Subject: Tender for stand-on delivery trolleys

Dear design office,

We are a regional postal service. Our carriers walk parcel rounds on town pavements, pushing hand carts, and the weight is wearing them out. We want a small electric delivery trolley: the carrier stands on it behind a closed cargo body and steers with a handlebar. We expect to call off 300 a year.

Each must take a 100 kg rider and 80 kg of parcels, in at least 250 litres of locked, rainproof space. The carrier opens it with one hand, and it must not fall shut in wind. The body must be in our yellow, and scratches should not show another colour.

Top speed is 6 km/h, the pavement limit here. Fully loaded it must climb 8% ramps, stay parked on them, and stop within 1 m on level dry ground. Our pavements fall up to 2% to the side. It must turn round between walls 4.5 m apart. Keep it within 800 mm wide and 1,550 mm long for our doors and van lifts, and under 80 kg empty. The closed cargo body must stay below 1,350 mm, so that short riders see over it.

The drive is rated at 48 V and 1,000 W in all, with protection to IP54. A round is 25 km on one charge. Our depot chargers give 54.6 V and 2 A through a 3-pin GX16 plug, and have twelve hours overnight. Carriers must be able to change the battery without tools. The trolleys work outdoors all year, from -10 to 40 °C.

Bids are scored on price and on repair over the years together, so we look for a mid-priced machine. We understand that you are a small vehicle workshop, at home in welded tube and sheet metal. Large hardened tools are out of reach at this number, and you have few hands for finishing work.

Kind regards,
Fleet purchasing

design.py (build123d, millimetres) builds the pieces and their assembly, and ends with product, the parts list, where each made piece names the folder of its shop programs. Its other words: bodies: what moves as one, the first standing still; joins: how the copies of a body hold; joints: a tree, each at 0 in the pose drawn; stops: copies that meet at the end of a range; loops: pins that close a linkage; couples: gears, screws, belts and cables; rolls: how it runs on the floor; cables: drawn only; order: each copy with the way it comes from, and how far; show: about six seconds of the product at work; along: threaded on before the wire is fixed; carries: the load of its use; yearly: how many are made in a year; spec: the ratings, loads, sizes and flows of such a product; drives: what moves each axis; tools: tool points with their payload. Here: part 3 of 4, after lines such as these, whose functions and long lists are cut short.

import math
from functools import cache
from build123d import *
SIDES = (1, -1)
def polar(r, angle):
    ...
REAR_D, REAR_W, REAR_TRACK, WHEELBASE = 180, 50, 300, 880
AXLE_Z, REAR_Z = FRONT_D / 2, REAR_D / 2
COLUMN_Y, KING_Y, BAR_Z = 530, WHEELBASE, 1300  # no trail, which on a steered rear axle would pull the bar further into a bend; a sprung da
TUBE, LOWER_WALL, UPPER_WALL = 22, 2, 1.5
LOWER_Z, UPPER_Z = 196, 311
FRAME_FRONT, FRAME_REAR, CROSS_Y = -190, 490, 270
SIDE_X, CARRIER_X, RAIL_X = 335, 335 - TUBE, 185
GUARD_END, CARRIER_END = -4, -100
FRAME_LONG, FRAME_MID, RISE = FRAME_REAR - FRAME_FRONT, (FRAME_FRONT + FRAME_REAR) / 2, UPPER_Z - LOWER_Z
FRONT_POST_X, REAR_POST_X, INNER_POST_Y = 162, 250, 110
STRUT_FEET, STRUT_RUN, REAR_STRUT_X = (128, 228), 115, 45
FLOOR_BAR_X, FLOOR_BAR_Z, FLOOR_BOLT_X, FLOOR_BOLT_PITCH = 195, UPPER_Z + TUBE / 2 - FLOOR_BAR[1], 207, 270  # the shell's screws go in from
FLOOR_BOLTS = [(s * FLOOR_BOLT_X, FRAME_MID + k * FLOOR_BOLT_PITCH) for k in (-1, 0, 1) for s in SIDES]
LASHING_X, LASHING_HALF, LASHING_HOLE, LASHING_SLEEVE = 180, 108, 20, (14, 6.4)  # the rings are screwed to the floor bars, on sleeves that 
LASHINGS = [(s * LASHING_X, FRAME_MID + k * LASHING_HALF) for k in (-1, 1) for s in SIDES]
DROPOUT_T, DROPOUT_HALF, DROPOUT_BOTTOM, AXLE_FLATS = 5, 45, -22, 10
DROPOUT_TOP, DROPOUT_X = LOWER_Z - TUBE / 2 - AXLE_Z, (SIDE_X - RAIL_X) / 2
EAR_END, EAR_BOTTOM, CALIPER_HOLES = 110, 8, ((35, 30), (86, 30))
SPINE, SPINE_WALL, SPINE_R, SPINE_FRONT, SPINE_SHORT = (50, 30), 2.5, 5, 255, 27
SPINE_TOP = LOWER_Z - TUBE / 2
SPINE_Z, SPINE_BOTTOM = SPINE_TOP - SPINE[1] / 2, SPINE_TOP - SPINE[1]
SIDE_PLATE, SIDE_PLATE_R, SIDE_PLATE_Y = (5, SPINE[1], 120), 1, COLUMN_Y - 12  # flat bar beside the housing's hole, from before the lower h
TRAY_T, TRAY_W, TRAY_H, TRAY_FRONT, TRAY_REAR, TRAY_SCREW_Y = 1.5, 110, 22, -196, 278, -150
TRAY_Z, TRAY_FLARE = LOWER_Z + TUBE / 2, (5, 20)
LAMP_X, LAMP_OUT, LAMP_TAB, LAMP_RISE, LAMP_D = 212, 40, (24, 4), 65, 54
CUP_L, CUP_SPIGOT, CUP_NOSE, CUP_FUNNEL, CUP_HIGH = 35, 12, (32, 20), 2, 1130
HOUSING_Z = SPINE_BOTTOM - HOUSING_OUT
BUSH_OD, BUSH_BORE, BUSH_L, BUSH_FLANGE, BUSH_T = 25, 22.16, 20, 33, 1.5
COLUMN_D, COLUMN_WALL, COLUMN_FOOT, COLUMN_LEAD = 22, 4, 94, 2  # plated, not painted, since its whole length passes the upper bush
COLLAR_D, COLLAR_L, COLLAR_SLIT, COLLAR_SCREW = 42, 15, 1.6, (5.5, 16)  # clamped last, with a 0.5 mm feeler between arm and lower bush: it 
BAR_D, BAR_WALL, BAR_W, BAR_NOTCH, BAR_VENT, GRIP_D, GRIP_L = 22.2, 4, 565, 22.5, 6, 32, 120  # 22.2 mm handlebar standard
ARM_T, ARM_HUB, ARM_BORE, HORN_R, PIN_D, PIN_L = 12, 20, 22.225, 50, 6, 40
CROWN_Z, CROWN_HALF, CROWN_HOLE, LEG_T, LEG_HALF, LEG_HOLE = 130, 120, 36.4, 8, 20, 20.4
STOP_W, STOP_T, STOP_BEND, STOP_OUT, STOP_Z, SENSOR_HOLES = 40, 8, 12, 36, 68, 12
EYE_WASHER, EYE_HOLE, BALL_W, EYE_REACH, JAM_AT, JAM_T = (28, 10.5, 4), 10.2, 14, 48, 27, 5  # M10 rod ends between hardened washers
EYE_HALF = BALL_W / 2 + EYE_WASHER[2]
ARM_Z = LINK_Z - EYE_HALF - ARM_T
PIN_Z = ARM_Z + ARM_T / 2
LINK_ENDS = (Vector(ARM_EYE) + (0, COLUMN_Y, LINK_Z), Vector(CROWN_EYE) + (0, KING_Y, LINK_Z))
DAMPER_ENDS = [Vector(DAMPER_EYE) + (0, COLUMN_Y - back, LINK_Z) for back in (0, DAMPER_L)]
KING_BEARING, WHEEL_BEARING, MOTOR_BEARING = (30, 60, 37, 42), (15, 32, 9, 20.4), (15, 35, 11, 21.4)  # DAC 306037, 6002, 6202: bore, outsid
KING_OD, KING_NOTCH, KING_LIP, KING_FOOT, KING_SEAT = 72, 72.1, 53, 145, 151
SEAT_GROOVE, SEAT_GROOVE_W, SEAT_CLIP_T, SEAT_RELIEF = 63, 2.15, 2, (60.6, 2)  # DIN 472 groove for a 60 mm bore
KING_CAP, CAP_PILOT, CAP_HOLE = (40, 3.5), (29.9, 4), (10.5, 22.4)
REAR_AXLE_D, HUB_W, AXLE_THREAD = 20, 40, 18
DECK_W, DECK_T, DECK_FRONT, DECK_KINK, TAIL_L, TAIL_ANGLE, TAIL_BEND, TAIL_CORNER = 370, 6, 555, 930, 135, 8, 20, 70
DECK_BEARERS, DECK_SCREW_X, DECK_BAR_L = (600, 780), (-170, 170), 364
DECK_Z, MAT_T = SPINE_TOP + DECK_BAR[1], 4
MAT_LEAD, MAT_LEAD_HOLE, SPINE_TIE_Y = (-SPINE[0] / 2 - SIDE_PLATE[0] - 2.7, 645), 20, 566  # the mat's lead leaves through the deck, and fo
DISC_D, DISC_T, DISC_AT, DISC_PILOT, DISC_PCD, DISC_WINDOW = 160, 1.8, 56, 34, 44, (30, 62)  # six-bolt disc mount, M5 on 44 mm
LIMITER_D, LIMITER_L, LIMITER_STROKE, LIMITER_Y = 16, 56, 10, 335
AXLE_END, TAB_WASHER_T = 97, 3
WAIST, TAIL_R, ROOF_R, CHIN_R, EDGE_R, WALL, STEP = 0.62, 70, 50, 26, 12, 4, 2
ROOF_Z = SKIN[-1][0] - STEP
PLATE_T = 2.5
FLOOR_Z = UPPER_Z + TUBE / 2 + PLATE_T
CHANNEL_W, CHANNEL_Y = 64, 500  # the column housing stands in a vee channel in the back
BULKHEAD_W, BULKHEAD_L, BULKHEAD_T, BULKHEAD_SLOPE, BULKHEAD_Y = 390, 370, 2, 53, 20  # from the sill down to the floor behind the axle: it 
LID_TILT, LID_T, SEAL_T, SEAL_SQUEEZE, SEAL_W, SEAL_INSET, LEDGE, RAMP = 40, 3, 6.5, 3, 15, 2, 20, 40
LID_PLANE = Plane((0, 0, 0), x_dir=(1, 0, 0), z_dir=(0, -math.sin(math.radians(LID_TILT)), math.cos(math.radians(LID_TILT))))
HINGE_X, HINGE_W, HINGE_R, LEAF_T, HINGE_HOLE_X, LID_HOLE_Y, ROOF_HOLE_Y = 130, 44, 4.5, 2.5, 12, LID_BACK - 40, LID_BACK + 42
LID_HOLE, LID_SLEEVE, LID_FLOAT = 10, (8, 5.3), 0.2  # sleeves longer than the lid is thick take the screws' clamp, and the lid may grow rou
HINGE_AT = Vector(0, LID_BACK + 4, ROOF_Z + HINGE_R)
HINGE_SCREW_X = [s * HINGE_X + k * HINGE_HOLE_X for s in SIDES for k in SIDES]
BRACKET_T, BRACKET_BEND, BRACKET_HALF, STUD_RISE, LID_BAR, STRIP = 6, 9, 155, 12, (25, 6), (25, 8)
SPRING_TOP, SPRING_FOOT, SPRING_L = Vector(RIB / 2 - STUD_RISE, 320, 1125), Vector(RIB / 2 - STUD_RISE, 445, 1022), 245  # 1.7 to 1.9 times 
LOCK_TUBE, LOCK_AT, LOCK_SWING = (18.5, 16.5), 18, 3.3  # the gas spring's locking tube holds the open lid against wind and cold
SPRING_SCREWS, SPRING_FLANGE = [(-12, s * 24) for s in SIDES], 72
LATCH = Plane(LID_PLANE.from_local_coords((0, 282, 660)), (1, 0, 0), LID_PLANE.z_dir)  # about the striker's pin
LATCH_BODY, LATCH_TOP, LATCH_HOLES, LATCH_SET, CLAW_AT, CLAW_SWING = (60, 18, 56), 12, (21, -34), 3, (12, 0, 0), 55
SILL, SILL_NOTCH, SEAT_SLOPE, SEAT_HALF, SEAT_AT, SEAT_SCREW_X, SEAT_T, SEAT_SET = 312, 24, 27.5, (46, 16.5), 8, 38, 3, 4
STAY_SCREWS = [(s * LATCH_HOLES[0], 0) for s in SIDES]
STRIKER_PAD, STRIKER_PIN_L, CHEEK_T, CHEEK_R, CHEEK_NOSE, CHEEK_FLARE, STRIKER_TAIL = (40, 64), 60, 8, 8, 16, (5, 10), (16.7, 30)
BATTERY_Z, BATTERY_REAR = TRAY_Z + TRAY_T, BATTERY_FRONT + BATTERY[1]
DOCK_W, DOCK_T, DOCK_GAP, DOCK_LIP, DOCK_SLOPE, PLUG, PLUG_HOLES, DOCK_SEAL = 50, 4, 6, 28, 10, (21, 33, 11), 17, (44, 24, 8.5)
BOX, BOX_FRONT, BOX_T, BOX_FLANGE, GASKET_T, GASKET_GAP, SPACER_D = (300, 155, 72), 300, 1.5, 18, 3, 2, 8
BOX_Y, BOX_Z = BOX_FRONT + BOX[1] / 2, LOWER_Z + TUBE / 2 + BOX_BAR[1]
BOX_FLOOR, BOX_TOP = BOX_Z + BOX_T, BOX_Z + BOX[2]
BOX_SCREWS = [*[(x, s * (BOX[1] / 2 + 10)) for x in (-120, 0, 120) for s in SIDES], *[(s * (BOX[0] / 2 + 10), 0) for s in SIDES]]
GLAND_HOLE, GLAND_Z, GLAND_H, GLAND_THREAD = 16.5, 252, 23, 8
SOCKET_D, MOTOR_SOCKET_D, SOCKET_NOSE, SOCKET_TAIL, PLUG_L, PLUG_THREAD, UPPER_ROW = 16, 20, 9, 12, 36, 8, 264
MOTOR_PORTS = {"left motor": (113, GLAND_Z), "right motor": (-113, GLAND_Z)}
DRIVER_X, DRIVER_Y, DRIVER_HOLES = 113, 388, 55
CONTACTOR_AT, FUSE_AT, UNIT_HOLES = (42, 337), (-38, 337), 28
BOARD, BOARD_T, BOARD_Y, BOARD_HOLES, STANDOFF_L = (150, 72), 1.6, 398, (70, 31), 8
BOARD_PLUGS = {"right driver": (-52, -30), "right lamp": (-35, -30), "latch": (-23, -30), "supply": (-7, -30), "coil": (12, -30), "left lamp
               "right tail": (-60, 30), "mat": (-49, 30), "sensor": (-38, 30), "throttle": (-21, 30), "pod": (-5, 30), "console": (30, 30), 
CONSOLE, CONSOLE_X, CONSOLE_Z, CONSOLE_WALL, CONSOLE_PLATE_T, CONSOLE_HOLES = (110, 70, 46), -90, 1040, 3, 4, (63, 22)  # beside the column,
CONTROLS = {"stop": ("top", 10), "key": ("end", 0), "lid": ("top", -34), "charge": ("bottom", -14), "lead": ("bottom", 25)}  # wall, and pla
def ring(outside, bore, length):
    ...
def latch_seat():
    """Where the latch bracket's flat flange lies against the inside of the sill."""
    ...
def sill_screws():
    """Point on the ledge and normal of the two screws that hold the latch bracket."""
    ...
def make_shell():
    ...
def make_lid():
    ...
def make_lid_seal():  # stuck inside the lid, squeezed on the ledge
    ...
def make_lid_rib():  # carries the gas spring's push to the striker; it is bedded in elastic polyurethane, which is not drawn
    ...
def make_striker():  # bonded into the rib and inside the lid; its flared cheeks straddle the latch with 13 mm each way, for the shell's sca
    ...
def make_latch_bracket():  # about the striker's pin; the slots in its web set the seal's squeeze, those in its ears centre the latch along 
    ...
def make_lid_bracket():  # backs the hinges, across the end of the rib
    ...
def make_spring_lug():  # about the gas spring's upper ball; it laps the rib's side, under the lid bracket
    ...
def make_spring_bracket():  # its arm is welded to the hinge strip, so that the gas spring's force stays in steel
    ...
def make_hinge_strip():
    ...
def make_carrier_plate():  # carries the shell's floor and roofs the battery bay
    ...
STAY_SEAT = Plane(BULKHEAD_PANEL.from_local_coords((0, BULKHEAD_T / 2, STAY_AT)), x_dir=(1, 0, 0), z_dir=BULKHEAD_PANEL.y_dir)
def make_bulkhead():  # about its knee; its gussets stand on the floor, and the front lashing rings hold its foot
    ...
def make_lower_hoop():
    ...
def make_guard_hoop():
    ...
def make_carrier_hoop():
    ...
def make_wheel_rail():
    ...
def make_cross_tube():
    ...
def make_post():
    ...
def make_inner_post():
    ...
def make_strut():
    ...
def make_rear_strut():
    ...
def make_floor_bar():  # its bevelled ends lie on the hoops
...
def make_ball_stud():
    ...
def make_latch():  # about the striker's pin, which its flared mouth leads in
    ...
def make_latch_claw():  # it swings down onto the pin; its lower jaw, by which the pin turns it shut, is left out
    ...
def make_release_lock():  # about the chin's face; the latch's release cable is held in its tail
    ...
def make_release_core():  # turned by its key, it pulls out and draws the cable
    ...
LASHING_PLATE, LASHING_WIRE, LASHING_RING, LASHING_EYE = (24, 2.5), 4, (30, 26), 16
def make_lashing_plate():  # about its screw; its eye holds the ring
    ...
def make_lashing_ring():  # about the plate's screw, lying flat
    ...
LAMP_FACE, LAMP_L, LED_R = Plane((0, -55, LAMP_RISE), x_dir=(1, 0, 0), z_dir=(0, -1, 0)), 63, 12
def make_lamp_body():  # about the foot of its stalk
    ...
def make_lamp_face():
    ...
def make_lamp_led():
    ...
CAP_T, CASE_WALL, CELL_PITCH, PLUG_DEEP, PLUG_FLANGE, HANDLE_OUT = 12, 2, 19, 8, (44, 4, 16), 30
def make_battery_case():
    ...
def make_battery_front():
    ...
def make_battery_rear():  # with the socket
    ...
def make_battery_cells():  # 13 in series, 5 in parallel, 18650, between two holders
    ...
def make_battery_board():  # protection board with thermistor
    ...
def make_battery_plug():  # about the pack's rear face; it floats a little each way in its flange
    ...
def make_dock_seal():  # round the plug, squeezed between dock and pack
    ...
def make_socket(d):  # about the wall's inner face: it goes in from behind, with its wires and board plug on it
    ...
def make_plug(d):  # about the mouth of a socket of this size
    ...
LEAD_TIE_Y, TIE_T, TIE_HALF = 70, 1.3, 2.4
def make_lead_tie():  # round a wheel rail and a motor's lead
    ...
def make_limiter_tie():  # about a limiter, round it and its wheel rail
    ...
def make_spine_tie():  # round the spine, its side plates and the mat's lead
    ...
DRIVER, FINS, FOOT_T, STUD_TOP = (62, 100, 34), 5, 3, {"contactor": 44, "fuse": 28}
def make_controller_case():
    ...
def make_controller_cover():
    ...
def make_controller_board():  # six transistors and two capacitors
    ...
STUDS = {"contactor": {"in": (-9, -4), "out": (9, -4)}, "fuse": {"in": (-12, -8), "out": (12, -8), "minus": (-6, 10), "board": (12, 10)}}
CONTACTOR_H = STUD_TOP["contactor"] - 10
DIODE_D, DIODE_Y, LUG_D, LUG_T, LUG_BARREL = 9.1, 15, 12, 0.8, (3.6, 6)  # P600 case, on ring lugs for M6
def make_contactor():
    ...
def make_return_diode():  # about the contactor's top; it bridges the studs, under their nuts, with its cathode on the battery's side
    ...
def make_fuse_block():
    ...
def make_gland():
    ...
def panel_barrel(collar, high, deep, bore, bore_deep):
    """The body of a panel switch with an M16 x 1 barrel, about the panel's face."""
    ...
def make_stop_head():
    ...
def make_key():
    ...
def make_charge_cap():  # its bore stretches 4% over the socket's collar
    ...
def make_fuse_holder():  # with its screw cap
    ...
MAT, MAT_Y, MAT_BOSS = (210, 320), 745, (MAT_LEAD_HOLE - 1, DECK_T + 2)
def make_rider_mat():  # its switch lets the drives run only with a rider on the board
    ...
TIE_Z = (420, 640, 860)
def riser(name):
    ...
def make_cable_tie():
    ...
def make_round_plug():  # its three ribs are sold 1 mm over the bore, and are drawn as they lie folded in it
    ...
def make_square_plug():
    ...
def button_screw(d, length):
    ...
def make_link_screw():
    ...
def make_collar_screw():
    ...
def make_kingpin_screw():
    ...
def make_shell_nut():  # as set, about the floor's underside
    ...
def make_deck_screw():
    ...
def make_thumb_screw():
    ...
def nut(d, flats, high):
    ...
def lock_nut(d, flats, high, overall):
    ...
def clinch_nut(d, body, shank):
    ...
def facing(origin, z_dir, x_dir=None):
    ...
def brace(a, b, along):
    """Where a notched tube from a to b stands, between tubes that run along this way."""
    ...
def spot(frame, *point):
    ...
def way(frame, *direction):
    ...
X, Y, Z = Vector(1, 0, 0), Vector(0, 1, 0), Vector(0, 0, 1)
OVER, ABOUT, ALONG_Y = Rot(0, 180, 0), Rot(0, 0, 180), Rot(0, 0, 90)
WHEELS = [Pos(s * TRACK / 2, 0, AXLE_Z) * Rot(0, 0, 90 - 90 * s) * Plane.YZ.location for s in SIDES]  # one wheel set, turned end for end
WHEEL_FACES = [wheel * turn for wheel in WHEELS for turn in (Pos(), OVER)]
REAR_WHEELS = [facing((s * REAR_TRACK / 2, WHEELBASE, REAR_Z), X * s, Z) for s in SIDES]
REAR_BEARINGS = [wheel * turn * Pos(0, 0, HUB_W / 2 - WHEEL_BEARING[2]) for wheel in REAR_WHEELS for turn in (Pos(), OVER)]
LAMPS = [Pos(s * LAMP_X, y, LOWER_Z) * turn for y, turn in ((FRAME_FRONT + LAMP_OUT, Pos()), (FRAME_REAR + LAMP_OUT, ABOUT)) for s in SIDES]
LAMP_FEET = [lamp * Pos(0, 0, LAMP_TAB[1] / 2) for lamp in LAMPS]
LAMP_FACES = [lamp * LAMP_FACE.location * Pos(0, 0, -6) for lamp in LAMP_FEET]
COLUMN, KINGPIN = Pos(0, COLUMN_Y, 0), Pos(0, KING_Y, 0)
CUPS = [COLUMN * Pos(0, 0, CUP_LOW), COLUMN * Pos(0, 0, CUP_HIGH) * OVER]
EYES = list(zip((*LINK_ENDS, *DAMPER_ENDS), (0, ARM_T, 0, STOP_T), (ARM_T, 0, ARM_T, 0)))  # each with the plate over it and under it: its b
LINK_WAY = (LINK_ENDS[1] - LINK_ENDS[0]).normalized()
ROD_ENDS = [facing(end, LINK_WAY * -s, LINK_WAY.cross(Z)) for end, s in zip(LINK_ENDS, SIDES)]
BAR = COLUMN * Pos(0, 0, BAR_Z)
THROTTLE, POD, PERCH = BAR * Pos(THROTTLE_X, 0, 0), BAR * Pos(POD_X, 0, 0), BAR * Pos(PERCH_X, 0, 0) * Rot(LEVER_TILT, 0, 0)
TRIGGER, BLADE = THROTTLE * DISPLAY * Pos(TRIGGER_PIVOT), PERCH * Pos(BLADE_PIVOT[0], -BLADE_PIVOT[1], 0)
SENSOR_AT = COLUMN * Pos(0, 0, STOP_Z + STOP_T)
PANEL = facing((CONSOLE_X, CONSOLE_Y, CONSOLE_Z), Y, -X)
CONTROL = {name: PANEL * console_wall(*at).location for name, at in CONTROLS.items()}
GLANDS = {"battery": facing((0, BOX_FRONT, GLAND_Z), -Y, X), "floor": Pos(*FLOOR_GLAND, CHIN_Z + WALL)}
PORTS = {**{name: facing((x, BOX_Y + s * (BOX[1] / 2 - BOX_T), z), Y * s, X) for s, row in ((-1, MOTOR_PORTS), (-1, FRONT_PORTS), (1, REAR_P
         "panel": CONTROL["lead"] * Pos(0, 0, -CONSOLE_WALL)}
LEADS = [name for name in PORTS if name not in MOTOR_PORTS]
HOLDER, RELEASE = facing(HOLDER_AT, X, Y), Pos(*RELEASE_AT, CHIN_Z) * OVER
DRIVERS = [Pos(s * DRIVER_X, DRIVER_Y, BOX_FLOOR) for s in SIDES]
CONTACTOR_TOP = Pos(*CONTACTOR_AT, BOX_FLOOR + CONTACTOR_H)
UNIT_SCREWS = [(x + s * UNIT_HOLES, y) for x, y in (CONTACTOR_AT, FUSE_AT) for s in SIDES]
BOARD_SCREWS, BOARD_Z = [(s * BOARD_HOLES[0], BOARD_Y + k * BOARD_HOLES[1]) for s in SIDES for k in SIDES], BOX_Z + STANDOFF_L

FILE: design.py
FLOOR_TOP, KING_TOP = FLOOR_Z + WALL, KINGPIN * Pos(0, 0, KING_SEAT + KING_BEARING[2])
BULKHEAD = Pos(0, BULKHEAD_Y, FLOOR_TOP)
STAYS = [BULKHEAD * STAY_SEAT.location * Pos(at) for at in STAY_SCREWS]
HINGES = [Pos(HINGE_AT + X * s * HINGE_X) for s in SIDES]
SPRING_WAY = (SPRING_FOOT - SPRING_TOP).normalized()
SPRING_STUDS = [facing(end + X * STUD_RISE, -X, Y) for end in (SPRING_TOP, SPRING_FOOT)]
PACK, DOCK = Pos(0, 0, BATTERY_Z), Pos(0, BATTERY_REAR, GLAND_Z)
LEAD_TIES = [facing((s * RAIL_X, LEAD_TIE_Y, LOWER_Z), Y * s, (-s, 0, 1)) for s in SIDES]
LIMITERS = [facing((s * RAIL_X, LIMITER_Y, LOWER_Z + (TUBE + LIMITER_D) / 2), Y, X) for s in SIDES]
COLLAR, SPRING_LOCK = COLUMN * Pos(0, 0, CUP_HIGH + BUSH_T), facing(SPRING_FOOT - SPRING_WAY * LOCK_AT, -SPRING_WAY, X)
RINGS = [facing((x, y, FLOOR_TOP + (BULKHEAD_T if y < FRAME_MID else 0)), Z, (-x, 0, 0)) for x, y in LASHINGS]
SILL_NUTS = [latch_seat().location * Pos(s * SEAT_SCREW_X, 0, -SEAT_T) * OVER for s in SIDES]
LATCH_SCREWS = [LATCH.location * facing((s * LATCH_HOLES[0], LATCH_BODY[1] / 2, LATCH_HOLES[1]), Y) for s in SIDES]

if __name__ == "__main__":
    assembly = Compound(children=[
        *[Pos(0, y, LOWER_Z) * turn * make_lower_hoop() for y, turn in ((FRAME_FRONT, Pos()), (FRAME_REAR, ABOUT))],  # Lower hoop
        *[brace((s * RAIL_X, FRAME_FRONT, LOWER_Z), (s * RAIL_X, FRAME_REAR, LOWER_Z), X) * make_wheel_rail() for s in SIDES],  # Wheel rail
        brace((-RAIL_X, CROSS_Y, LOWER_Z), (RAIL_X, CROSS_Y, LOWER_Z), Y) * make_cross_tube(),  # Cross tube-1
        Pos(0, FRAME_FRONT, UPPER_Z) * make_guard_hoop(),  # Guard hoop-1
        Pos(0, FRAME_REAR, UPPER_Z) * ABOUT * make_carrier_hoop(),  # Carrier hoop-1
        *[brace((s * x, y, LOWER_Z), (s * x, y, UPPER_Z), X) * make_post() for x, y in ((FRONT_POST_X, FRAME_FRONT), (REAR_POST_X, FRAME_REAR)) for s in SIDES],  # Post
        *[brace((s * RAIL_X, INNER_POST_Y, LOWER_Z), (s * RAIL_X, INNER_POST_Y, FLOOR_BAR_Z), Y) * make_inner_post() for s in SIDES],  # Inner post
        *[brace((s * SIDE_X, y, LOWER_Z), (s * CARRIER_X, y - k * STRUT_RUN, UPPER_Z), Y) * make_strut() for s in SIDES for y, k in zip(STRUT_FEET, SIDES)],  # Strut
        *[brace((s * REAR_STRUT_X, FRAME_REAR, LOWER_Z), (s * (REAR_STRUT_X + STRUT_RUN), FRAME_REAR, UPPER_Z), X) * make_rear_strut() for s in SIDES],  # Rear strut
        *[Pos(s * FLOOR_BAR_X, FRAME_MID, FLOOR_BAR_Z) * Rot(0, 0, 90 * s) * make_floor_bar() for s in SIDES],  # Floor bar
        *[Pos(s * DRIVER_X, BOX_BAR_Y, TRAY_Z) * ALONG_Y * make_box_bearer() for s in SIDES],  # Box bearer
        *[wheel * Pos(0, 0, -DROPOUT_X) * make_inner_dropout() for wheel in WHEELS],  # Inner dropout
        *[wheel * Pos(0, 0, DROPOUT_X) * make_outer_dropout() for wheel in WHEELS],  # Outer dropout
        Pos(0, 0, TRAY_Z) * make_battery_tray(),  # Battery tray-1
        Pos(0, BATTERY_REAR, BATTERY_Z) * make_battery_dock(),  # Battery dock-1
        *[Pos(lamp.position) * make_lamp_tab() for lamp in LAMPS],  # Lamp tab
        COLUMN * Pos(0, 0, SPINE_Z) * make_spine(),  # Spine-1
        *[Pos(s * (SPINE[0] + SIDE_PLATE[0]) / 2, SIDE_PLATE_Y, SPINE_Z) * make_side_plate() for s in SIDES],  # Side plate
        COLUMN * Pos(0, 0, HOUSING_Z) * make_column_housing(),  # Column housing-1
        *[cup * make_column_cup() for cup in CUPS],  # Column cup
        COLUMN * Pos(0, 0, UPPER_Z) * make_column_gusset(),  # Column gusset-1
        KINGPIN * Pos(0, 0, KING_FOOT) * make_kingpin_housing(),  # Kingpin housing-1
        COLUMN * Pos(0, 0, STOP_Z) * make_stop_bracket(),  # Stop bracket-1
        Pos(DAMPER_ENDS[1] + Z * EYE_HALF) * make_damper_bracket(),  # Damper bracket-1
        *[Pos(0, y, SPINE_TOP) * make_deck_bearer() for y in DECK_BEARERS],  # Deck bearer
        PANEL * Pos(0, 0, -GASKET_GAP - CONSOLE_PLATE_T) * make_console_plate(),  # Console plate-1
        *[facing((s * x, y, UPPER_Z), Y * k) * make_round_plug() for x, y, k in ((SIDE_X, GUARD_END, 1), (CARRIER_X, CARRIER_END, -1)) for s in SIDES],  # Tube plug
        facing((0, SPINE_FRONT, SPINE_Z), -Y, X) * make_square_plug(),  # Spine plug-1

        *[wheel * make_motor_axle() for wheel in WHEELS],  # Motor axle
        *[wheel * make_motor_stator() for wheel in WHEELS],  # Motor stator
        *[wheel * make_motor_winding() for wheel in WHEELS],  # Motor winding
        *[wheel * make_hall_board() for wheel in WHEELS],  # Hall board
        *[face * Pos(0, 0, MOTOR_SEAT) * inner_ring(MOTOR_BEARING) for face in WHEEL_FACES],  # Motor bearing inner ring
        *[face * Pos(0, 0, MOTOR_SEAT) * outer_ring(MOTOR_BEARING) for face in WHEEL_FACES],  # Motor bearing outer ring
        *[face * Pos(0, 0, SEAL_AT + 0.5) * ring(*SEAL[:2], SEAL[2] - 0.5) for face in WHEEL_FACES],  # Motor seal

        *[wheel * make_motor_rim() for wheel in WHEELS],  # Motor rim
        *[wheel * make_motor_flux_ring() for wheel in WHEELS],  # Motor flux ring
        *[wheel * make_motor_magnets() for wheel in WHEELS],  # Motor magnets
        *[wheel * make_motor_disc_cover() for wheel in WHEELS],  # Motor disc cover
        *[wheel * OVER * make_motor_inner_cover() for wheel in WHEELS],  # Motor inner cover
        *[wheel * make_front_tyre() for wheel in WHEELS],  # Front tyre
        *[wheel * Pos(0, 0, DISC_AT) * make_brake_disc() for wheel in WHEELS],  # Brake disc
        *[wheel * Pos(*polar(DISC_PCD / 2, 60 * k), DISC_AT + DISC_T) * button_screw(5, 10) for wheel in WHEELS for k in range(6)],  # Disc screw
        *[face * Pos(0, 0, DROPOUT_X + DROPOUT_T / 2) * make_tab_washer() for face in WHEEL_FACES],  # Tab washer
        *[face * Pos(0, 0, DROPOUT_X + DROPOUT_T / 2 + TAB_WASHER_T) * lock_nut(12, 18, 10.8, 14.4) for face in WHEEL_FACES],  # Axle nut
        *[tie * make_lead_tie() for tie in LEAD_TIES],  # Lead tie
        *[wheel * make_caliper_body() for wheel in WHEELS],  # Caliper body
        *[wheel * make_caliper_arm() for wheel in WHEELS],  # Caliper arm
        *[wheel * Pos(*hole, DROPOUT_X + DROPOUT_T / 2) * button_screw(6, 16) for wheel in WHEELS for hole in CALIPER_HOLES],  # Caliper screw
        *[at * make_limiter_body() for at in LIMITERS],  # Limiter body
        *[at * Pos(0, 0, LIMITER_L) * make_limiter_plunger() for at in LIMITERS],  # Limiter plunger
        *[at * Pos(0, 0, z) * make_limiter_tie() for at in LIMITERS for z in (12, LIMITER_L - 8)],  # Limiter tie

        *[cup * make_bush() for cup in CUPS],  # Column bush
        COLUMN * Pos(0, 0, COLUMN_FOOT) * make_column(),  # Column-1
        BAR * facing((-BAR_W / 2, 0, 0), X, -Z) * make_handlebar(),  # Handlebar-1
        COLLAR * make_thrust_collar(),  # Thrust collar-1
        COLLAR * COLLAR_SEAT.location * make_collar_screw(),  # Collar screw-1
        COLUMN * Pos(0, 0, ARM_Z) * make_steering_arm(),  # Steering arm-1
        COLUMN * facing((0, 0, PIN_Z), Y, X) * make_spring_pin(PIN_L),  # Arm pin-1
        COLUMN * Pos(0, 0, COLUMN_FOOT) * make_sensor_magnet(),  # Sensor magnet-1
        SENSOR_AT * make_angle_sensor(),  # Angle sensor-1
        *[SENSOR_AT * Pos(s * SENSOR_HOLES, 0, -STOP_T) * OVER * button_screw(4, 14) for s in SIDES],  # Sensor screw
        *[BAR * facing((s * BAR_W / 2, 0, 0), X * s) * make_grip() for s in SIDES],  # Grip
        THROTTLE * make_throttle(),  # Throttle-1
        THROTTLE * DISPLAY * Pos(0, 0, DISPLAY_H / 2 - 2) * make_display_glass(),  # Display-1
        TRIGGER * make_trigger(),  # Trigger-1
        POD * make_switch_pod(),  # Switch pod-1
        PERCH * make_lever_perch(),  # Lever perch-1
        BLADE * make_lever_blade(),  # Lever blade-1

        facing((LINK_ENDS[0] + LINK_ENDS[1]) / 2, LINK_WAY) * make_link_rod(),  # Link rod-1
        *[end * make_rod_end() for end in ROD_ENDS],  # Rod end
        *[Pos(end) * make_rod_end_ball() for end in LINK_ENDS],  # Rod end ball
        *[end * Pos(0, 0, -JAM_AT - JAM_T) * nut(10, 16, JAM_T) for end in ROD_ENDS],  # Jam nut
        facing(DAMPER_ENDS[0], Y, X) * make_damper_rod(),  # Damper rod-1
        facing(DAMPER_ENDS[1], -Y, X) * make_damper_body(),  # Damper body-1
        *[Pos(end) * make_rod_end_ball() for end in DAMPER_ENDS],  # Damper ball
        *[Pos(at) * turn * Pos(0, 0, BALL_W / 2) * ring(*EYE_WASHER) for at, _, _ in EYES for turn in (Pos(), OVER)],  # Link washer
        *[Pos(at + Z * (EYE_HALF + over)) * make_link_screw() for at, over, _ in EYES],  # Link screw
        *[Pos(at - Z * (EYE_HALF + under)) * OVER * lock_nut(10, 16, 8.4, 11.4) for at, _, under in EYES],  # Link nut

        KINGPIN * Pos(0, 0, KING_SEAT) * outer_ring(KING_BEARING),  # Kingpin bearing outer ring-1
        KINGPIN * Pos(0, 0, KING_SEAT) * inner_ring(KING_BEARING),  # Kingpin bearing inner ring-1
        KINGPIN * Pos(0, 0, KING_SEAT - SEAT_CLIP_T) * make_seat_circlip(),  # Seat circlip-1
        KING_TOP * make_kingpin_cap(),  # Kingpin cap-1
        KING_TOP * Pos(0, 0, KING_CAP[1]) * make_kingpin_screw(),  # Kingpin screw-1
        KINGPIN * Pos(0, 0, CROWN_Z) * make_kingpin(),  # Kingpin-1
        KINGPIN * Pos(0, 0, CROWN_Z) * make_fork_crown(),  # Fork crown-1
        *[facing((s * (CROWN_HALF - LEG_T / 2), WHEELBASE, REAR_Z), X, Y) * make_fork_leg() for s in SIDES],  # Fork leg
        facing((0, WHEELBASE, REAR_Z), X) * make_rear_axle(),  # Rear axle-1
        *[wheel * make_rear_tyre() for wheel in REAR_WHEELS],  # Rear tyre
        *[wheel * make_rear_rim() for wheel in REAR_WHEELS],  # Rear rim
        *[seat * outer_ring(WHEEL_BEARING) for seat in REAR_BEARINGS],  # Wheel bearing outer ring
        *[seat * inner_ring(WHEEL_BEARING) for seat in REAR_BEARINGS],  # Wheel bearing inner ring
        *[wheel * Pos(0, 0, WHEEL_BEARING[2] - HUB_W / 2) * ring(19, 15.2, HUB_W - 2 * WHEEL_BEARING[2]) for wheel in REAR_WHEELS],  # Wheel sleeve
        *[wheel * Pos(0, 0, HUB_W / 2) * ring(18, 6.4, 1.6) for wheel in REAR_WHEELS],  # Wheel washer
        *[wheel * Pos(0, 0, HUB_W / 2 + 1.6) * button_screw(6, 16) for wheel in REAR_WHEELS],  # Wheel screw

        Pos(0, DECK_FRONT, DECK_Z) * make_deck(),  # Deck-1
        *[Pos(x, y, DECK_Z + DECK_T) * make_deck_screw() for y in DECK_BEARERS for x in DECK_SCREW_X],  # Deck screw
        Pos(0, MAT_Y, DECK_Z + DECK_T) * make_rider_mat(),  # Rider mat-1
        facing((0, SPINE_TIE_Y, SPINE_Z), Y, X) * make_spine_tie(),  # Spine tie-1

        *[lamp * make_lamp_body() for lamp in LAMP_FEET[:2]],  # Headlamp
        *[face * make_lamp_face() for face in LAMP_FACES[:2]],  # Headlamp face
        *[face * Pos(*polar(LED_R, 90 * k), 4) * make_lamp_led() for face in LAMP_FACES[:2] for k in range(4)],  # Headlamp LED
        *[lamp * make_lamp_body() for lamp in LAMP_FEET[2:]],  # Tail lamp
        *[face * make_lamp_face() for face in LAMP_FACES[2:]],  # Tail lamp lens
        *[lamp * Pos(0, 0, -LAMP_TAB[1]) * OVER * button_screw(6, 16) for lamp in LAMP_FEET],  # Lamp screw

        PACK * make_battery_case(),  # Battery case-1
        PACK * make_battery_front(),  # Battery front-1
        PACK * make_battery_rear(),  # Battery rear-1
        PACK * make_battery_cells(),  # Battery cells-1
        PACK * make_battery_board(),  # Battery board-1
        Pos(0, TRAY_SCREW_Y, TRAY_Z) * OVER * make_thumb_screw(),  # Battery screw-1
        DOCK * make_battery_plug(),  # Battery plug-1
        DOCK * facing((0, DOCK_GAP, 0), -Y, X) * make_dock_seal(),  # Dock seal-1
        *[DOCK * facing((s * PLUG_HOLES, DOCK_GAP + DOCK_T + PLUG_FLANGE[1], 0), Y) * button_screw(4, 8) for s in SIDES],  # Plug screw

        Pos(0, BOX_Y, BOX_Z) * make_control_box(),  # Control box-1
        Pos(0, BOX_Y, BOX_TOP) * make_box_gasket(),  # Box gasket-1
        *[Pos(x, BOX_Y + y, BOX_TOP) * ring(SPACER_D, 4.3, GASKET_GAP) for x, y in BOX_SCREWS],  # Box spacer
        Pos(0, BOX_Y, BOX_TOP + GASKET_GAP) * make_box_lid(),  # Box lid-1
        *[Pos(x, BOX_Y + y, BOX_TOP - BOX_T) * OVER * clinch_nut(4, 7.9, 5.4) for x, y in BOX_SCREWS],  # Flange nut
        *[Pos(x, BOX_Y + y, BOX_TOP + GASKET_GAP + BOX_T) * button_screw(4, 8) for x, y in BOX_SCREWS],  # Box screw
        *[gland * make_gland() for gland in GLANDS.values()],  # Gland
        *[gland * Pos(0, 0, -5 - wall) * nut(16, 22, 5) for gland, wall in zip(GLANDS.values(), (BOX_T, WALL))],  # Gland nut
        *[PORTS[name] * make_socket(MOTOR_SOCKET_D) for name in MOTOR_PORTS],  # Motor socket
        *[PORTS[name] * Pos(0, 0, BOX_T) * nut(MOTOR_SOCKET_D, 24, 3) for name in MOTOR_PORTS],  # Motor socket nut
        *[PORTS[name] * Pos(0, 0, SOCKET_NOSE) * make_plug(MOTOR_SOCKET_D) for name in MOTOR_PORTS],  # Motor plug
        *[PORTS[name] * make_socket(SOCKET_D) for name in LEADS],  # Lead socket
        *[PORTS[name] * Pos(0, 0, CONSOLE_WALL if name == "panel" else BOX_T) * nut(SOCKET_D, 19, 3) for name in LEADS],  # Lead socket nut
        *[PORTS[name] * Pos(0, 0, SOCKET_NOSE) * make_plug(SOCKET_D) for name in LEADS],  # Lead plug
        HOLDER * make_fuse_holder(),  # Fuse holder-1
        *[driver * make_controller_case() for driver in DRIVERS],  # Controller case
        *[driver * Pos(0, 0, DRIVER[2]) * make_controller_cover() for driver in DRIVERS],  # Controller cover
        *[driver * Pos(0, 0, FOOT_T) * make_controller_board() for driver in DRIVERS],  # Controller board
        *[driver * Pos(0, s * DRIVER_HOLES, FOOT_T) * button_screw(5, 10) for driver in DRIVERS for s in SIDES],  # Controller screw
        Pos(*CONTACTOR_AT, BOX_FLOOR) * make_contactor(),  # Contactor-1
        CONTACTOR_TOP * make_return_diode(),  # Return diode-1
        *[CONTACTOR_TOP * Pos(*at, LUG_T) * nut(6, 10, 5.2) for at in STUDS["contactor"].values()],  # Stud nut
        Pos(*FUSE_AT, BOX_FLOOR) * make_fuse_block(),  # Fuse block-1
        *[Pos(*at, BOX_Z) * OVER * clinch_nut(4, 7.9, 5.4) for at in UNIT_SCREWS],  # Floor nut
        *[Pos(*at, BOX_FLOOR + FOOT_T) * button_screw(4, 8) for at in UNIT_SCREWS],  # Unit screw
        *[Pos(*at, BOX_Z) * ring(4.2, 3, STANDOFF_L) for at in BOARD_SCREWS],  # Standoff
        Pos(0, BOARD_Y, BOARD_Z) * make_vehicle_board(),  # Vehicle board-1
        *[Pos(*at, BOARD_Z + BOARD_T) * button_screw(3, 6) for at in BOARD_SCREWS],  # Board screw

        PANEL * Pos(0, 0, -GASKET_GAP) * make_console_gasket(),  # Console gasket-1
        *[PANEL * Pos(*at, -GASKET_GAP) * ring(SPACER_D, 4.3, GASKET_GAP) for at in CONSOLE_SCREWS],  # Console spacer
        PANEL * make_console(),  # Console-1
        *[PANEL * Pos(*at, CONSOLE_WALL) * button_screw(4, 10) for at in CONSOLE_SCREWS],  # Console screw
        CONTROL["stop"] * panel_barrel(20, 5, 28, 10.2, 6),  # Stop button-1
        CONTROL["stop"] * make_stop_head(),  # Stop head-1
        CONTROL["key"] * panel_barrel(19, 3, 24, 11.1, 8),  # Key switch-1
        CONTROL["key"] * make_key(),  # Key-1
        CONTROL["lid"] * panel_barrel(19, 2, 26, 12.1, 6),  # Lid switch-1
        CONTROL["lid"] * turned([(0, -3.5), (6, -3.5), (6, 2.3), (0, 2.3)]),  # Lid button-1
        CONTROL["charge"] * panel_barrel(19, 6, 14, 13.2, 5),  # Charge socket-1
        CONTROL["charge"] * make_charge_cap(),  # Charge cap-1
        *[at * Pos(0, 0, -wall - 2.5) * nut(16, 19, 2.5) for at, wall in (*[(CONTROL[name], CONSOLE_WALL) for name in CONTROLS if name != "lead"], (HOLDER, BOX_T))],  # Panel nut
        *[COLUMN * Pos(0, 0, z) * make_cable_tie() for z in TIE_Z],  # Cable tie

        Pos(0, 0, FLOOR_Z - PLATE_T) * make_carrier_plate(),  # Carrier plate-1
        make_shell(),  # Shell-1
        *[Pos(*at, FLOOR_Z) * make_shell_nut() for at in FLOOR_BOLTS],  # Shell nut
        *[Pos(*at, FLOOR_BAR_Z) * OVER * ring(24, 8.4, 2) for at in FLOOR_BOLTS],  # Floor washer
        *[Pos(*at, FLOOR_BAR_Z - 2) * OVER * button_screw(8, 25) for at in FLOOR_BOLTS],  # Floor screw
        *[Pos(*at, FLOOR_Z) * ring(*LASHING_SLEEVE, WALL) for at in LASHINGS],  # Lashing sleeve
        BULKHEAD * make_bulkhead(),  # Bulkhead-1
        *[at * Pos(0, 0, -BULKHEAD_T) * OVER * clinch_nut(4, 7.9, 5.4) for at in STAYS],  # Stay nut
        *[at * make_lashing_plate() for at in RINGS],  # Lashing plate
        *[at * make_lashing_ring() for at in RINGS],  # Lashing ring
        *[at * Pos(0, 0, LASHING_PLATE[1]) * button_screw(6, 20) for at in RINGS],  # Lashing screw
        RELEASE * make_release_lock(),  # Release lock-1
        RELEASE * make_release_core(),  # Release core-1
        RELEASE * Pos(0, 0, -WALL - 3) * nut(19, 22, 3),  # Release nut-1
        LATCH.location * make_latch_bracket(),  # Latch bracket-1
        *[facing(point + normal * 0.05, normal) * button_screw(4, 16) for point, normal in sill_screws()],  # Sill screw
        *[at * ring(9, 4.3, 0.8) for at in SILL_NUTS],  # Sill washer
        *[at * Pos(0, 0, 0.8) * lock_nut(4, 7, 3.2, 5) for at in SILL_NUTS],  # Sill nut
        *[at * Pos(0, 0, SEAT_T) * ring(9, 4.3, 0.8) for at in STAYS],  # Stay washer
        *[at * Pos(0, 0, SEAT_T + 0.8) * button_screw(4, 10) for at in STAYS],  # Stay screw
        LATCH.location * make_latch(),  # Latch-1
        LATCH.location * make_latch_claw(),  # Latch claw-1
        *[at * button_screw(4, 30) for at in LATCH_SCREWS],  # Latch screw
        *[at * Pos(0, 0, -LATCH_BODY[1] - SEAT_T) * OVER * ring(9, 4.3, 0.8) for at in LATCH_SCREWS],  # Latch washer
        *[at * Pos(0, 0, -LATCH_BODY[1] - SEAT_T - 0.8) * OVER * lock_nut(4, 7, 3.2, 5) for at in LATCH_SCREWS],  # Latch nut
        make_lid_seal(),  # Lid seal-1
        make_lid(),  # Lid-1
        make_striker(),  # Striker-1
        LATCH.location * facing((0, 0, 0), Y, -Z) * make_spring_pin(STRIKER_PIN_L),  # Striker pin-1
        Pos(0, LID_HOLE_Y, ROOF_Z - LID_T - LID_BAR[1]) * make_lid_bracket(),  # Lid bracket-1
        make_lid_rib(),  # Lid rib-1
        facing(SPRING_TOP + X * STUD_RISE, X, Y) * make_spring_lug(),  # Spring lug-1
        *[Pos(x, LID_HOLE_Y, ROOF_Z - LID_T) * ring(*LID_SLEEVE, LID_T + LID_FLOAT) for x in HINGE_SCREW_X],  # Lid sleeve
        Pos(0, ROOF_HOLE_Y, ROOF_Z - WALL - STRIP[1]) * make_hinge_strip(),  # Hinge strip-1
        *[hinge * make_roof_leaf() for hinge in HINGES],  # Roof leaf
        *[hinge * make_lid_leaf() for hinge in HINGES],  # Lid leaf
        *[Pos(x, y, ROOF_Z + LEAF_T + lift) * button_screw(5, 12) for y, lift in ((LID_HOLE_Y, LID_FLOAT), (ROOF_HOLE_Y, 0)) for x in HINGE_SCREW_X],  # Hinge screw
        Pos(0, CHANNEL_Y - WALL, SPRING_FOOT.Z) * make_spring_bracket(),  # Spring bracket-1
        *[facing((x, CHANNEL_Y, SPRING_FOOT.Z + z), Y) * ring(18, 6.4, 1.6) for x, z in SPRING_SCREWS],  # Bracket washer
        *[facing((x, CHANNEL_Y + 1.6, SPRING_FOOT.Z + z), Y) * button_screw(6, 12) for x, z in SPRING_SCREWS],  # Bracket screw
        facing(SPRING_TOP, SPRING_WAY, X) * make_spring_tube(),  # Gas spring tube-1
        facing(SPRING_FOOT, -SPRING_WAY, X) * make_spring_rod(),  # Gas spring rod-1
        SPRING_LOCK * make_spring_lock(),  # Gas spring lock-1
        *[stud * make_ball_stud() for stud in SPRING_STUDS],  # Ball stud
    ])


# ---------------------------------------------------------------- the product

def xyz(*values):
    return [round(v, 3) for v in Vector(*values)]


def each(name, *numbers):
    return [f"{name}-{n}" for n in numbers]


def every(name, count):
    return each(name, *range(1, count + 1))


def made(material, finish, *names):
    return {name: {"folder": name.lower().replace(" ", "_"), "material": material, "finish": finish} for name in names}


def standard(size, *names, **more):
    return {name: {"bought": size, **more} for name in names}


def unit(sold_as, *parts, **more):
    """The parts of a bought unit: name, material, finish, grams, and its threads if it has any."""
    return {name: {"bought": sold_as, "material": material, "finish": finish, "grams": grams, **({"threads": threads} if threads else {}), **more} for name, material, finish, grams, *threads in parts}


def thread(male, d, pitch, start, end):
    return {"male": male, "d": d, "pitch": pitch, "from": xyz(start), "to": xyz(end)}


def socket_pair(kind, d, poles, grams):
    """A sealed panel socket with its nut, and the cable plug that screws into it."""
    return {**unit(f"keyed circular panel socket M{d} x 1, rear mount with O-ring, IP67, {poles}",
                   (f"{kind} socket", "PA6", DARK, grams, thread(True, d, 1, (0, 0, 0), (0, 0, SOCKET_NOSE)), thread(False, d - 4, 1, (0, 0, SOCKET_NOSE), (0, 0, 0)))),
            **unit(f"panel nut M{d} x 1", (f"{kind} socket nut", "brass C360", "nickel", 3, thread(False, d, 1, (0, 0, 0), (0, 0, 3)))),
            **unit(f"keyed circular cable plug M{d - 4} x 1 with cord grip, IP67, {poles}", (f"{kind} plug", "PA6", DARK, grams, thread(True, d - 4, 1, (0, 0, 0), (0, 0, -PLUG_THREAD))))}


def joined(how, *pairs):
    return [[a, b, how] for a, others in pairs for b in others]


def joint(name, kind, on, at, axis, **more):
    return {"name": name, "type": kind, "on": on, "moves": name, "at": xyz(at), "axis": xyz(axis), **more}


def put(copies, direction=None, travel=0, **more):
    step = {"put": [copies] if isinstance(copies, str) else copies, **more}
    return {**step, "from": xyz(direction), "travel": travel} if direction else step


def lead(copies, *moves, **more):
    return put(copies, path=[xyz(move) for move in moves], **more)


def cable(d, *corners, bend=5, starts=(), ends=(), finish="black rubber"):
    """A cable through these corners, bent at so many diameters where there is room; its first and last stations lie on the bodies named."""
    points = [Vector(c) for c in corners]
    legs = [b - a for a, b in zip(points, points[1:])]
    stations = [(points[0], legs[0])]
    for k, (before, after) in enumerate(zip(legs, legs[1:]), 1):
        room = min(before.length * (0.9 if k == 1 else 0.49), after.length * (0.9 if k == len(legs) - 1 else 0.49))
        run = min(room, max(bend * d * math.tan(math.radians(before.get_angle(after)) / 2), 2 * d))
        stations += [(points[k] - before.normalized() * run, before), (points[k] + after.normalized() * run, after)]
    stations.append((points[-1], legs[-1]))
    stations = [s for k, s in enumerate(stations) if k in (0, len(stations) - 1) or (s[0] - stations[k + 1][0]).length > 3]
    bodies = [*starts, *["frame"] * (len(stations) - len(starts) - len(ends)), *ends]
    return {"d": d, "finish": finish, "through": [[body, xyz(point), xyz(leg.normalized())] for body, (point, leg) in zip(bodies, stations)]}


def socket(name, rise=0):
    x, y = BOARD_PLUGS[name]
    return Vector(x, BOARD_Y + y, BOARD_Z + BOARD_T + rise)


def plug_end(name, out=0):
    """A point on a plug's axis, so far beyond its tail."""
    return spot(PORTS[name], 0, 0, SOCKET_NOSE + PLUG_L + out)


def socket_end(name, back=0):
    """A point on a socket's axis, so far behind its tail."""
    return spot(PORTS[name], 0, 0, -SOCKET_TAIL - back)


def to_board(name, back):
    return cable(3, socket_end(name), socket_end(name, back), socket(name, 26), socket(name))


def down_housing(name, top, bottom):
    return [spot(COLUMN, *riser(name), z) for z in (top, bottom)]


def up_nose(at, s):
    """Corners from a place in the chin, along the inside of the nose, to one side of the latch."""
    return [(*at, 350), (at[0], -294, 420), (at[0], -272, 565), *[LATCH.from_local_coords((s * x, 0, -20)) for x in (70, LATCH_BODY[0] / 2)]]


def stud(name, which, rise=0):
    x, y = {"contactor": CONTACTOR_AT, "fuse": FUSE_AT}[name]
    return Vector(x, y, BOX_FLOOR + STUD_TOP[name] + rise) + Vector(STUDS[name][which])


STEEL, STRONG, BLACK, ZINC, DARK = "mild steel S235", "structural steel S355", "#202022 paint", "zinc steel", "black plastic"
SHEET, BRIGHT = "aluminium 5052-H32", "aluminium"
SIDE_NAMES = ("left", "right")
TOP_ARM, FOOT_ARM = (SPRING_TOP - HINGE_AT).length, (SPRING_FOOT - HINGE_AT).length
LID_OPEN = math.floor(10 * (math.degrees(math.acos((TOP_ARM ** 2 + FOOT_ARM ** 2 - SPRING_L ** 2) / (2 * TOP_ARM * FOOT_ARM))) - (SPRING_TOP - HINGE_AT).get_angle(SPRING_FOOT - HINGE_AT))) / 10
BARREL = thread(True, 16, 1, (0, 0, 0), (0, 0, -10))
LAMP_THREAD = thread(False, 6, 1, (0, 0, 0), (0, 0, 15))
OPENING, UP_LID, SEAT_WAY = LID_PLANE.z_dir, LID_PLANE.y_dir, LID_PLANE.z_dir.rotate(Axis.X, SEAT_SLOPE)
DRIVER_END = DRIVER[1] / 2


def rotor(k):
    return [*each("Motor bearing outer ring", 2 * k - 1, 2 * k), *each("Motor seal", 2 * k - 1, 2 * k), *[f"{name}-{k}" for name in ("Motor rim", "Motor flux ring", "Motor magnets", "Motor disc cover", "Motor inner cover", "Front tyre")]]


def stator(k):
    return [*each("Motor bearing inner ring", 2 * k - 1, 2 * k), *[f"{name}-{k}" for name in ("Motor axle", "Motor stator", "Motor winding", "Hall board")]]


def disc_screws(k):
    return each("Disc screw", *range(6 * k - 5, 6 * k + 1))


def rear_wheel(k):
    return [f"Rear tyre-{k}", f"Rear rim-{k}", *each("Wheel bearing outer ring", 2 * k - 1, 2 * k)]


def rear_hub(k):
    return [*each("Wheel bearing inner ring", 2 * k - 1, 2 * k), f"Wheel sleeve-{k}"]

def fit_front_wheel(k, s):
    out, name = X * s, f"{SIDE_NAMES[k - 1]} motor wheel"
    return [{"group": name, "steps": [put([*stator(k), *rotor(k)]), put(f"Brake disc-{k}", out, 50), put(disc_screws(k), out, 50)]}, put(f"@{name}", -Z, 260),
            *[put(f"{piece}-{2 * k - j}", out * way, 30) for piece in ("Tab washer", "Axle nut") for j, way in ((1, 1), (0, -1))],
            put([f"Caliper body-{k}", f"Caliper arm-{k}"], Y * s, 110), put(each("Caliper screw", 2 * k - 1, 2 * k), out, 25)]


def plug_in(*names):
    return [put(f"Lead plug-{LEADS.index(name) + 1}", way(PORTS[name], 0, 0, 1), 12) for name in names]


def fit_socket(kind, number, name):
    out = way(PORTS[name], 0, 0, 1)
    return [put(f"{kind} socket-{number}", -out, 12), put(f"{kind} socket nut-{number}", out, 12)]


def out_of_hold(at):
    """The way from a place on the hold's floor out through the loading opening."""
    return Z * 60, Vector(-at[0], -at[1], 440), OPENING * 450


def eye_fixing(k):
    return [*each("Link washer", 2 * k - 1, 2 * k), f"Link screw-{k}", f"Link nut-{k}"]


def brake_cable(k, s, loop, foot, *corners):
    """From the lever through a loop, past the collar, down the housing and through its limiter, then by these corners to the caliper."""
    wheel, limiter, z, side = WHEELS[k - 1], LIMITERS[k - 1], s * BARREL_PITCH / 2, SIDE_NAMES[k - 1]
    return cable(5, spot(PERCH, -6, BARREL_Y, z), spot(PERCH, BARREL_END - 30, BARREL_Y, z), loop, (s * (COLLAR_D / 2 + 10), COLUMN_Y, 1150), *down_housing(f"{side} brake", 1090, foot),
                 (s * 120, COLUMN_Y - 10, 232), *[spot(limiter, 0, 0, along) for along in (165, -70)], *corners, spot(wheel, *(CABLE_STOP + Y * 62)), spot(wheel, CABLE_STOP.X, PINCH.Y + 5, CABLE_STOP.Z),
                 bend=12, starts=("brake lever", "steering", "steering"), ends=(f"{side} brake",))


PACK_PARTS = [f"Battery {part}-1" for part in ("case", "front", "rear", "cells", "board")]
LID_PARTS = ["Lid-1", "Striker-1", "Striker pin-1", "Lid seal-1", "Lid bracket-1", "Lid rib-1", "Spring lug-1", *every("Lid sleeve", 4), *every("Lid leaf", 2), *every("Hinge screw", 4)]
LID_RAISED = {name: xyz(OPENING * 800) for name in LID_PARTS}  # the lid is held open on its hinges

product = {
    "name": "Stand-on electric delivery trolley",
    "yearly": 300,
    "pieces": {
        **made("HDPE", "#e3e000 plastic", "Shell"),
        **made("PC", "#e3e000 plastic", "Lid"),  # a printed film inside it, which is not drawn, warns against leaning on the open lid
        **made(STRONG, BLACK, "Lower hoop", "Wheel rail", "Cross tube", "Guard hoop", "Carrier hoop", "Post", "Inner post", "Strut", "Rear strut", "Spine", "Side plate", "Inner dropout", "Outer dropout",
               "Kingpin housing", "Column housing", "Kingpin", "Fork crown", "Fork leg", "Rear axle", "Deck bearer", "Lamp tab", "Stop bracket", "Damper bracket", "Steering arm",
               "Lid bracket", "Lid rib", "Spring lug", "Spring bracket", "Hinge strip"),
        **made(STEEL, BLACK, "Floor bar", "Box bearer", "Battery tray", "Battery dock", "Column cup", "Column gusset", "Console plate", "Link rod"),
        **made(STRONG, "blackened steel", "Column", "Handlebar"),  # zinc with a black passivation
        **made(STRONG, ZINC, "Latch bracket", "Kingpin cap"),
        **made(SHEET, BRIGHT, "Deck"),
        **made(SHEET, BLACK, "Carrier plate", "Control box", "Box lid"),
        **made("stainless steel 420", "stainless steel", "Brake disc"),
        **made("foam", "black rubber", "Box gasket", "Console gasket"),  # soft closed-cell EPDM, squeezed by a third
        **made("ASA", DARK, "Console"),
        **made("PA12", DARK, "Striker"),
        **made("FR4", "green", "Vehicle board"),
        **made(SHEET, BRIGHT, "Bulkhead"),
        **unit("brushless hub motor wheel 48 V 500 W, 16 N m, 32 N m peak, 300 rpm, Hall sensors, tyre 240 x 74",
               ("Motor axle", "steel C45", "blackened steel", 275, *[thread(True, 12, 1.25, (0, 0, s * AXLE_SHOULDER_Z), (0, 0, s * AXLE_END)) for s in SIDES]),
               ("Motor stator", "electrical steel M400-50A", "grey steel", 1250), ("Motor winding", "copper", "copper", 480), ("Hall board", "FR4", "green", 4),
               ("Motor bearing inner ring", "bearing steel 100Cr6", "steel", 15), ("Motor bearing outer ring", "bearing steel 100Cr6", "steel", 30), ("Motor seal", "rubber NBR", "black rubber", 3),
               ("Motor rim", "aluminium A356", BLACK, 570), ("Motor flux ring", STEEL, "grey steel", 540), ("Motor magnets", "neodymium", "nickel", 375), ("Motor inner cover", "aluminium A380", BLACK, 180),
               ("Motor disc cover", "aluminium A380", BLACK, 245, *[thread(False, 5, 0.8, (*polar(DISC_PCD / 2, 60 * k), DISC_AT), (*polar(DISC_PCD / 2, 60 * k), DISC_AT - 11)) for k in range(6)]),
               ("Front tyre", "rubber", "black rubber", 720)),
        **unit("tab washer for a hub motor axle M12 with 10 mm flats", ("Tab washer", "steel C45", "blackened steel", 9)),
        **unit("cable disc brake caliper with pads and return spring, for a 160 mm disc, ramp 8 to 1",
               ("Caliper body", "aluminium A380", BLACK, 165, *[thread(False, 6, 1, (*hole, AXLE_SHOULDER_Z), (*hole, CALIPER_IN)) for hole in CALIPER_HOLES]), ("Caliper arm", "steel C45", "blackened steel", 60)),
        **unit("in-line brake force limiter for a 5 mm Bowden cable, gives way at 90 N, 2 N/mm, stroke 10", ("Limiter body", "aluminium 6061-T6", BLACK, 30), ("Limiter plunger", "stainless steel 303", "stainless steel", 10)),
        **unit("pneumatic wheel 180 x 50 with two 6002 ball bearings, bore 15, 100 kg", ("Rear tyre", "rubber", "black rubber", 300), ("Rear rim", "aluminium A356", BRIGHT, 300),
               ("Wheel bearing outer ring", "bearing steel 100Cr6", "blackened steel", 20), ("Wheel bearing inner ring", "bearing steel 100Cr6", "steel", 10), ("Wheel sleeve", STEEL, "steel", 17)),
        **unit("sealed double-row angular contact wheel bearing DAC 306037, 30 x 60 x 37, 30 kN static", ("Kingpin bearing outer ring", "bearing steel 100Cr6", "steel", 260),
               ("Kingpin bearing inner ring", "bearing steel 100Cr6", "steel", 160)),
        **unit("circlip for a 60 mm bore, DIN 472, 2 thick", ("Seat circlip", "spring steel", "blackened steel", 11), flexible=True),
        **unit("flanged plain bush 22 x 25 x 20, flange 33, plastic", ("Column bush", "acetal (POM)", "dark grey plastic", 3.8)),
        **unit("slit clamp collar 22 x 42 x 15, stainless, for an M5 screw, holds 3 kN along the shaft",
               ("Thrust collar", "stainless steel 303", "stainless steel", 108, thread(False, 5, 0.8, *[(x, COLLAR_SCREW[1], COLLAR_L / 2) for x in (-COLLAR_SLIT / 2, -13)]))),
        **unit("spring pin ISO 8752, 6 x 40", ("Arm pin", "spring steel", ZINC, 5.3)),
        **unit("spring pin ISO 8752, 6 x 60", ("Striker pin", "spring steel", ZINC, 8)),
        **unit("male rod end M10 x 1.5, bore 10, PTFE lined, 14 kN", ("Rod end", STEEL, ZINC, 37.1, thread(True, 10, 1.5, (0, 0, -EYE_REACH), (0, 0, -19))), ("Rod end ball", "bearing steel 100Cr6", "chrome", 16.9)),
        **unit("self-centring hydraulic steering damper with M10 ball eyes, 235 long at rest, 48 each way; spring 60 N preload and 1 N/mm, 300 N at 0.1 m/s",
               ("Damper body", STEEL, "black paint", 340), ("Damper rod", "steel C45", "chrome", 110), ("Damper ball", "bearing steel 100Cr6", "chrome", 16.9)),
        **unit("hardened washer DIN 6340 M10, 10.5 x 28 x 4", ("Link washer", "steel C45", "blackened steel", 16.6)),
        **unit("contactless two-channel Hall angle sensor 5 V, potted, for a gap of 1 to 6", ("Angle sensor", "PA6-GF30", DARK, 16, *[thread(False, 4, 0.7, (s * SENSOR_HOLES, 0, 0), (s * SENSOR_HOLES, 0, 9)) for s in SIDES])),
        **unit("diametral sensor magnet in a plastic holder, 14 mm", ("Sensor magnet", "PA6", DARK, 4)),
        **unit("handlebar grip 22.2 x 120", ("Grip", "rubber", "black rubber", 60)),
        **unit("finger throttle with round display, two-channel Hall sensor 5 V with its own ground core, return spring, clamp 22.2", ("Throttle", "ABS", DARK, 125), ("Display", "PC", "#10151c plastic", 6), ("Trigger", "PA6", DARK, 4)),
        **unit("handlebar switch pod, lamps and reverse, 12 V 2 A, clamp 22.2", ("Switch pod", "ABS", DARK, 25)),
        **unit("twin-cable brake lever with return spring, cut-out switch and parking catch, clamp 22.2", ("Lever perch", "aluminium A380", BLACK, 70), ("Lever blade", "aluminium A380", BLACK, 28)),
        **unit("rider safety switch mat 210 x 320, self-adhesive, lead from below, 1 NO with 8k2 across it and 1k2 in series", ("Rider mat", "rubber", "black rubber", 320)),
        **unit("LED headlamp 54 mm, 12 V 5 W, IP65", ("Headlamp", "aluminium A380", BLACK, 110, LAMP_THREAD), ("Headlamp face", "PC", DARK, 8), ("Headlamp LED", "PC", "#f2e600 plastic", 0.3)),
        **unit("LED tail lamp 54 mm, 12 V 1 W, IP65", ("Tail lamp", "ABS", DARK, 55, LAMP_THREAD), ("Tail lamp lens", "PC", "#b01414 plastic", 8)),
        **unit("lithium battery pack 13S5P 46.8 V 17.5 Ah, 40 A, IP65, with fuse, protection board and thermistor; its socket is dead until it is docked", ("Battery case", "aluminium 6063-T6", "#38383b paint", 720),
               ("Battery front", "PA6-GF30", "#38383b plastic", 130, thread(False, 6, 1, (0, TRAY_SCREW_Y, CASE_WALL), (0, TRAY_SCREW_Y, CASE_WALL + 12))), ("Battery rear", "PA6-GF30", "#38383b plastic", 95),
               ("Battery cells", "lithium cells", "#2a6fb0 plastic", 3300), ("Battery board", "FR4", "green", 70)),
        **unit("floating blind-mate battery plug, 2 poles and pilot, 60 V 50 A, potted, with flange and lead", ("Battery plug", "PA6", DARK, 18)),
        **unit("self-adhesive soft EPDM foam collar 44 x 24 x 8.5", ("Dock seal", "foam", "black rubber", 1)),
        **socket_pair("Motor", MOTOR_SOCKET_D, "3 poles of 40 A and 6 of 2 A", 22),
        **socket_pair("Lead", SOCKET_D, "2 to 8 poles, 125 V 3 A", 12),  # each kind of lead has its own count of poles, and fits no other socket
        **unit("thumb screw DIN 464 M6 x 12, with nylon locking patch", ("Battery screw", "stainless steel 303", "blackened steel", 28, thread(True, 6, 1, (0, 0, 0), (0, 0, -12)))),
        **unit("sine-wave brushless motor controller 48 V, 17 A, 40 A phase peak, potted, with enable, direction and proportional brake inputs, speed output, and set limits of speed and braking",
               ("Controller case", "aluminium 6063-T6", BRIGHT, 135), ("Controller cover", "aluminium 6063-T6", BRIGHT, 55), ("Controller board", "FR4", "green", 70)),
        **unit("sealed contactor 60 V 50 A, coil 12 V 3 W", ("Contactor", "PA6-GF30", DARK, 120, *[thread(True, 6, 1, (*at, CONTACTOR_H), (*at, STUD_TOP["contactor"])) for at in STUDS["contactor"].values()])),
        **unit("rectifier diode 10A10, 1000 V 10 A, with M6 ring lugs", ("Return diode", "copper", DARK, 5)),
        **unit("fuse block 58 V, with a 40 A fuse, a tap and a minus stud", ("Fuse block", "PA6-GF30", "#a02020 plastic", 45)),
        **unit("sealed panel fuse holder M16, IP68, with a 5 A fuse 5 x 20, 125 V DC", ("Fuse holder", "PA6", DARK, 9, BARREL)),
        **unit("black nylon cable gland M16 x 1.5, IP68", ("Gland", "PA6", DARK, 6.4, thread(True, 16, 1.5, (0, 0, 0), (0, 0, -GLAND_THREAD)))),
        **unit("gland locknut M16 x 1.5, nylon", ("Gland nut", "PA6", DARK, 1.3, thread(False, 16, 1.5, (0, 0, 0), (0, 0, 5)))),
        **unit("emergency stop switch M16, latching 30 mm mushroom, 1 NC, 3 A, IP65 with panel seal", ("Stop button", "PA6", DARK, 10, BARREL), ("Stop head", "PA6", "red plastic", 6)),
        **unit("panel key switch 16 mm, 2 positions, maintained, 60 V 3 A, IP65 with panel seal", ("Key switch", "zinc", "chrome", 18, BARREL), ("Key", "brass C360", "nickel", 12)),
        **unit("sealed push button M16, momentary, 1 NO, 3 A, IP67 with panel seal", ("Lid switch", "stainless steel 304", "stainless steel", 14, BARREL), ("Lid button", "stainless steel 304", "stainless steel", 2.3)),
        **unit("GX16 charge socket, 3 pins, 125 V, 7 A, front flange, with panel seal and rubber cap", ("Charge socket", "zinc", "nickel", 12, BARREL), ("Charge cap", "rubber", "black rubber", 2)),
        **unit("panel nut M16 x 1", ("Panel nut", "brass C360", "nickel", 2.4, thread(False, 16, 1, (0, 0, 0), (0, 0, 2.5)))),
        **unit("black UV-stable cable tie 4.8 x 250, 220 N", *[(name, "PA6", DARK, 1.5) for name in ("Cable tie", "Lead tie", "Limiter tie", "Spine tie")]),
        **unit("ribbed end plug for round tube 22 x 1.5", ("Tube plug", "LDPE", DARK, 1.7)),
        **unit("ribbed end plug for tube 50 x 30, walls of 1 to 2.5", ("Spine plug", "LDPE", DARK, 9.5)),
        **unit("closed-end blind rivet nut M8 for plastics, flange 20 x 2.5, sheet 3 to 5", ("Shell nut", STEEL, ZINC, 13, thread(False, 8, 1.25, (0, 0, WALL + 2), (0, 0, WALL + 11))), set=True),
        **unit("lashing D-ring 30 x 26 with clamp plate for one M6 screw, 1.5 kN", ("Lashing plate", STEEL, ZINC, 16), ("Lashing ring", STEEL, ZINC, 9.5)),
        **unit("spacer for an M6 screw, 6.4 x 14 x 4", ("Lashing sleeve", "stainless steel 303", "stainless steel", 3.9)),
        **unit("spacer for an M5 screw, 5.3 x 8 x 3.2", ("Lid sleeve", "stainless steel 303", "stainless steel", 0.7)),
        **unit("spacer for an M4 screw, 4.3 x 8 x 2", *[(name, "stainless steel 303", "stainless steel", 0.6) for name in ("Box spacer", "Console spacer")]),
        **unit("self-adhesive soft EPDM foam sealing strip 15 x 9.5, 4 kPa at 40%", ("Lid seal", "foam", "black rubber", 48)),
        **unit("slam-shut rotary latch with motor release, 12 V 0.6 A, lets go under 150 N, holds 2 kN, with a lever for a release cable", ("Latch", "PA6-GF30", DARK, 110),
               ("Latch claw", "stainless steel 304", "stainless steel", 7)),
        **unit("emergency release lock M19 x 1, with a keyed pull-out core and Bowden cable", ("Release lock", "zinc", "chrome", 26, thread(True, 19, 1, (0, 0, 0), (0, 0, -20))), ("Release core", "brass C360", "nickel", 18)),
        **unit("panel nut M19 x 1", ("Release nut", STEEL, ZINC, 3.2, thread(False, 19, 1, (0, 0, 0), (0, 0, 3)))),
        **unit("strap hinge 44 x 98, stainless", ("Roof leaf", "stainless steel 304", BLACK, 42), ("Lid leaf", "stainless steel 304", BLACK, 47)),
        **unit("gas spring 200 N, damped to 0.05 m/s, rod 6, tube 15, 245 long, stroke 90, with a sprung locking tube, and M6 ball studs with a dry nylon locking patch",
               ("Gas spring tube", STEEL, "black paint", 66), ("Gas spring rod", "steel C45", "chrome", 34), ("Gas spring lock", STEEL, "black paint", 42),
               ("Ball stud", STEEL, ZINC, 6, thread(True, 6, 1, (0, 0, 0), (0, 0, -STUD_THREAD)))),
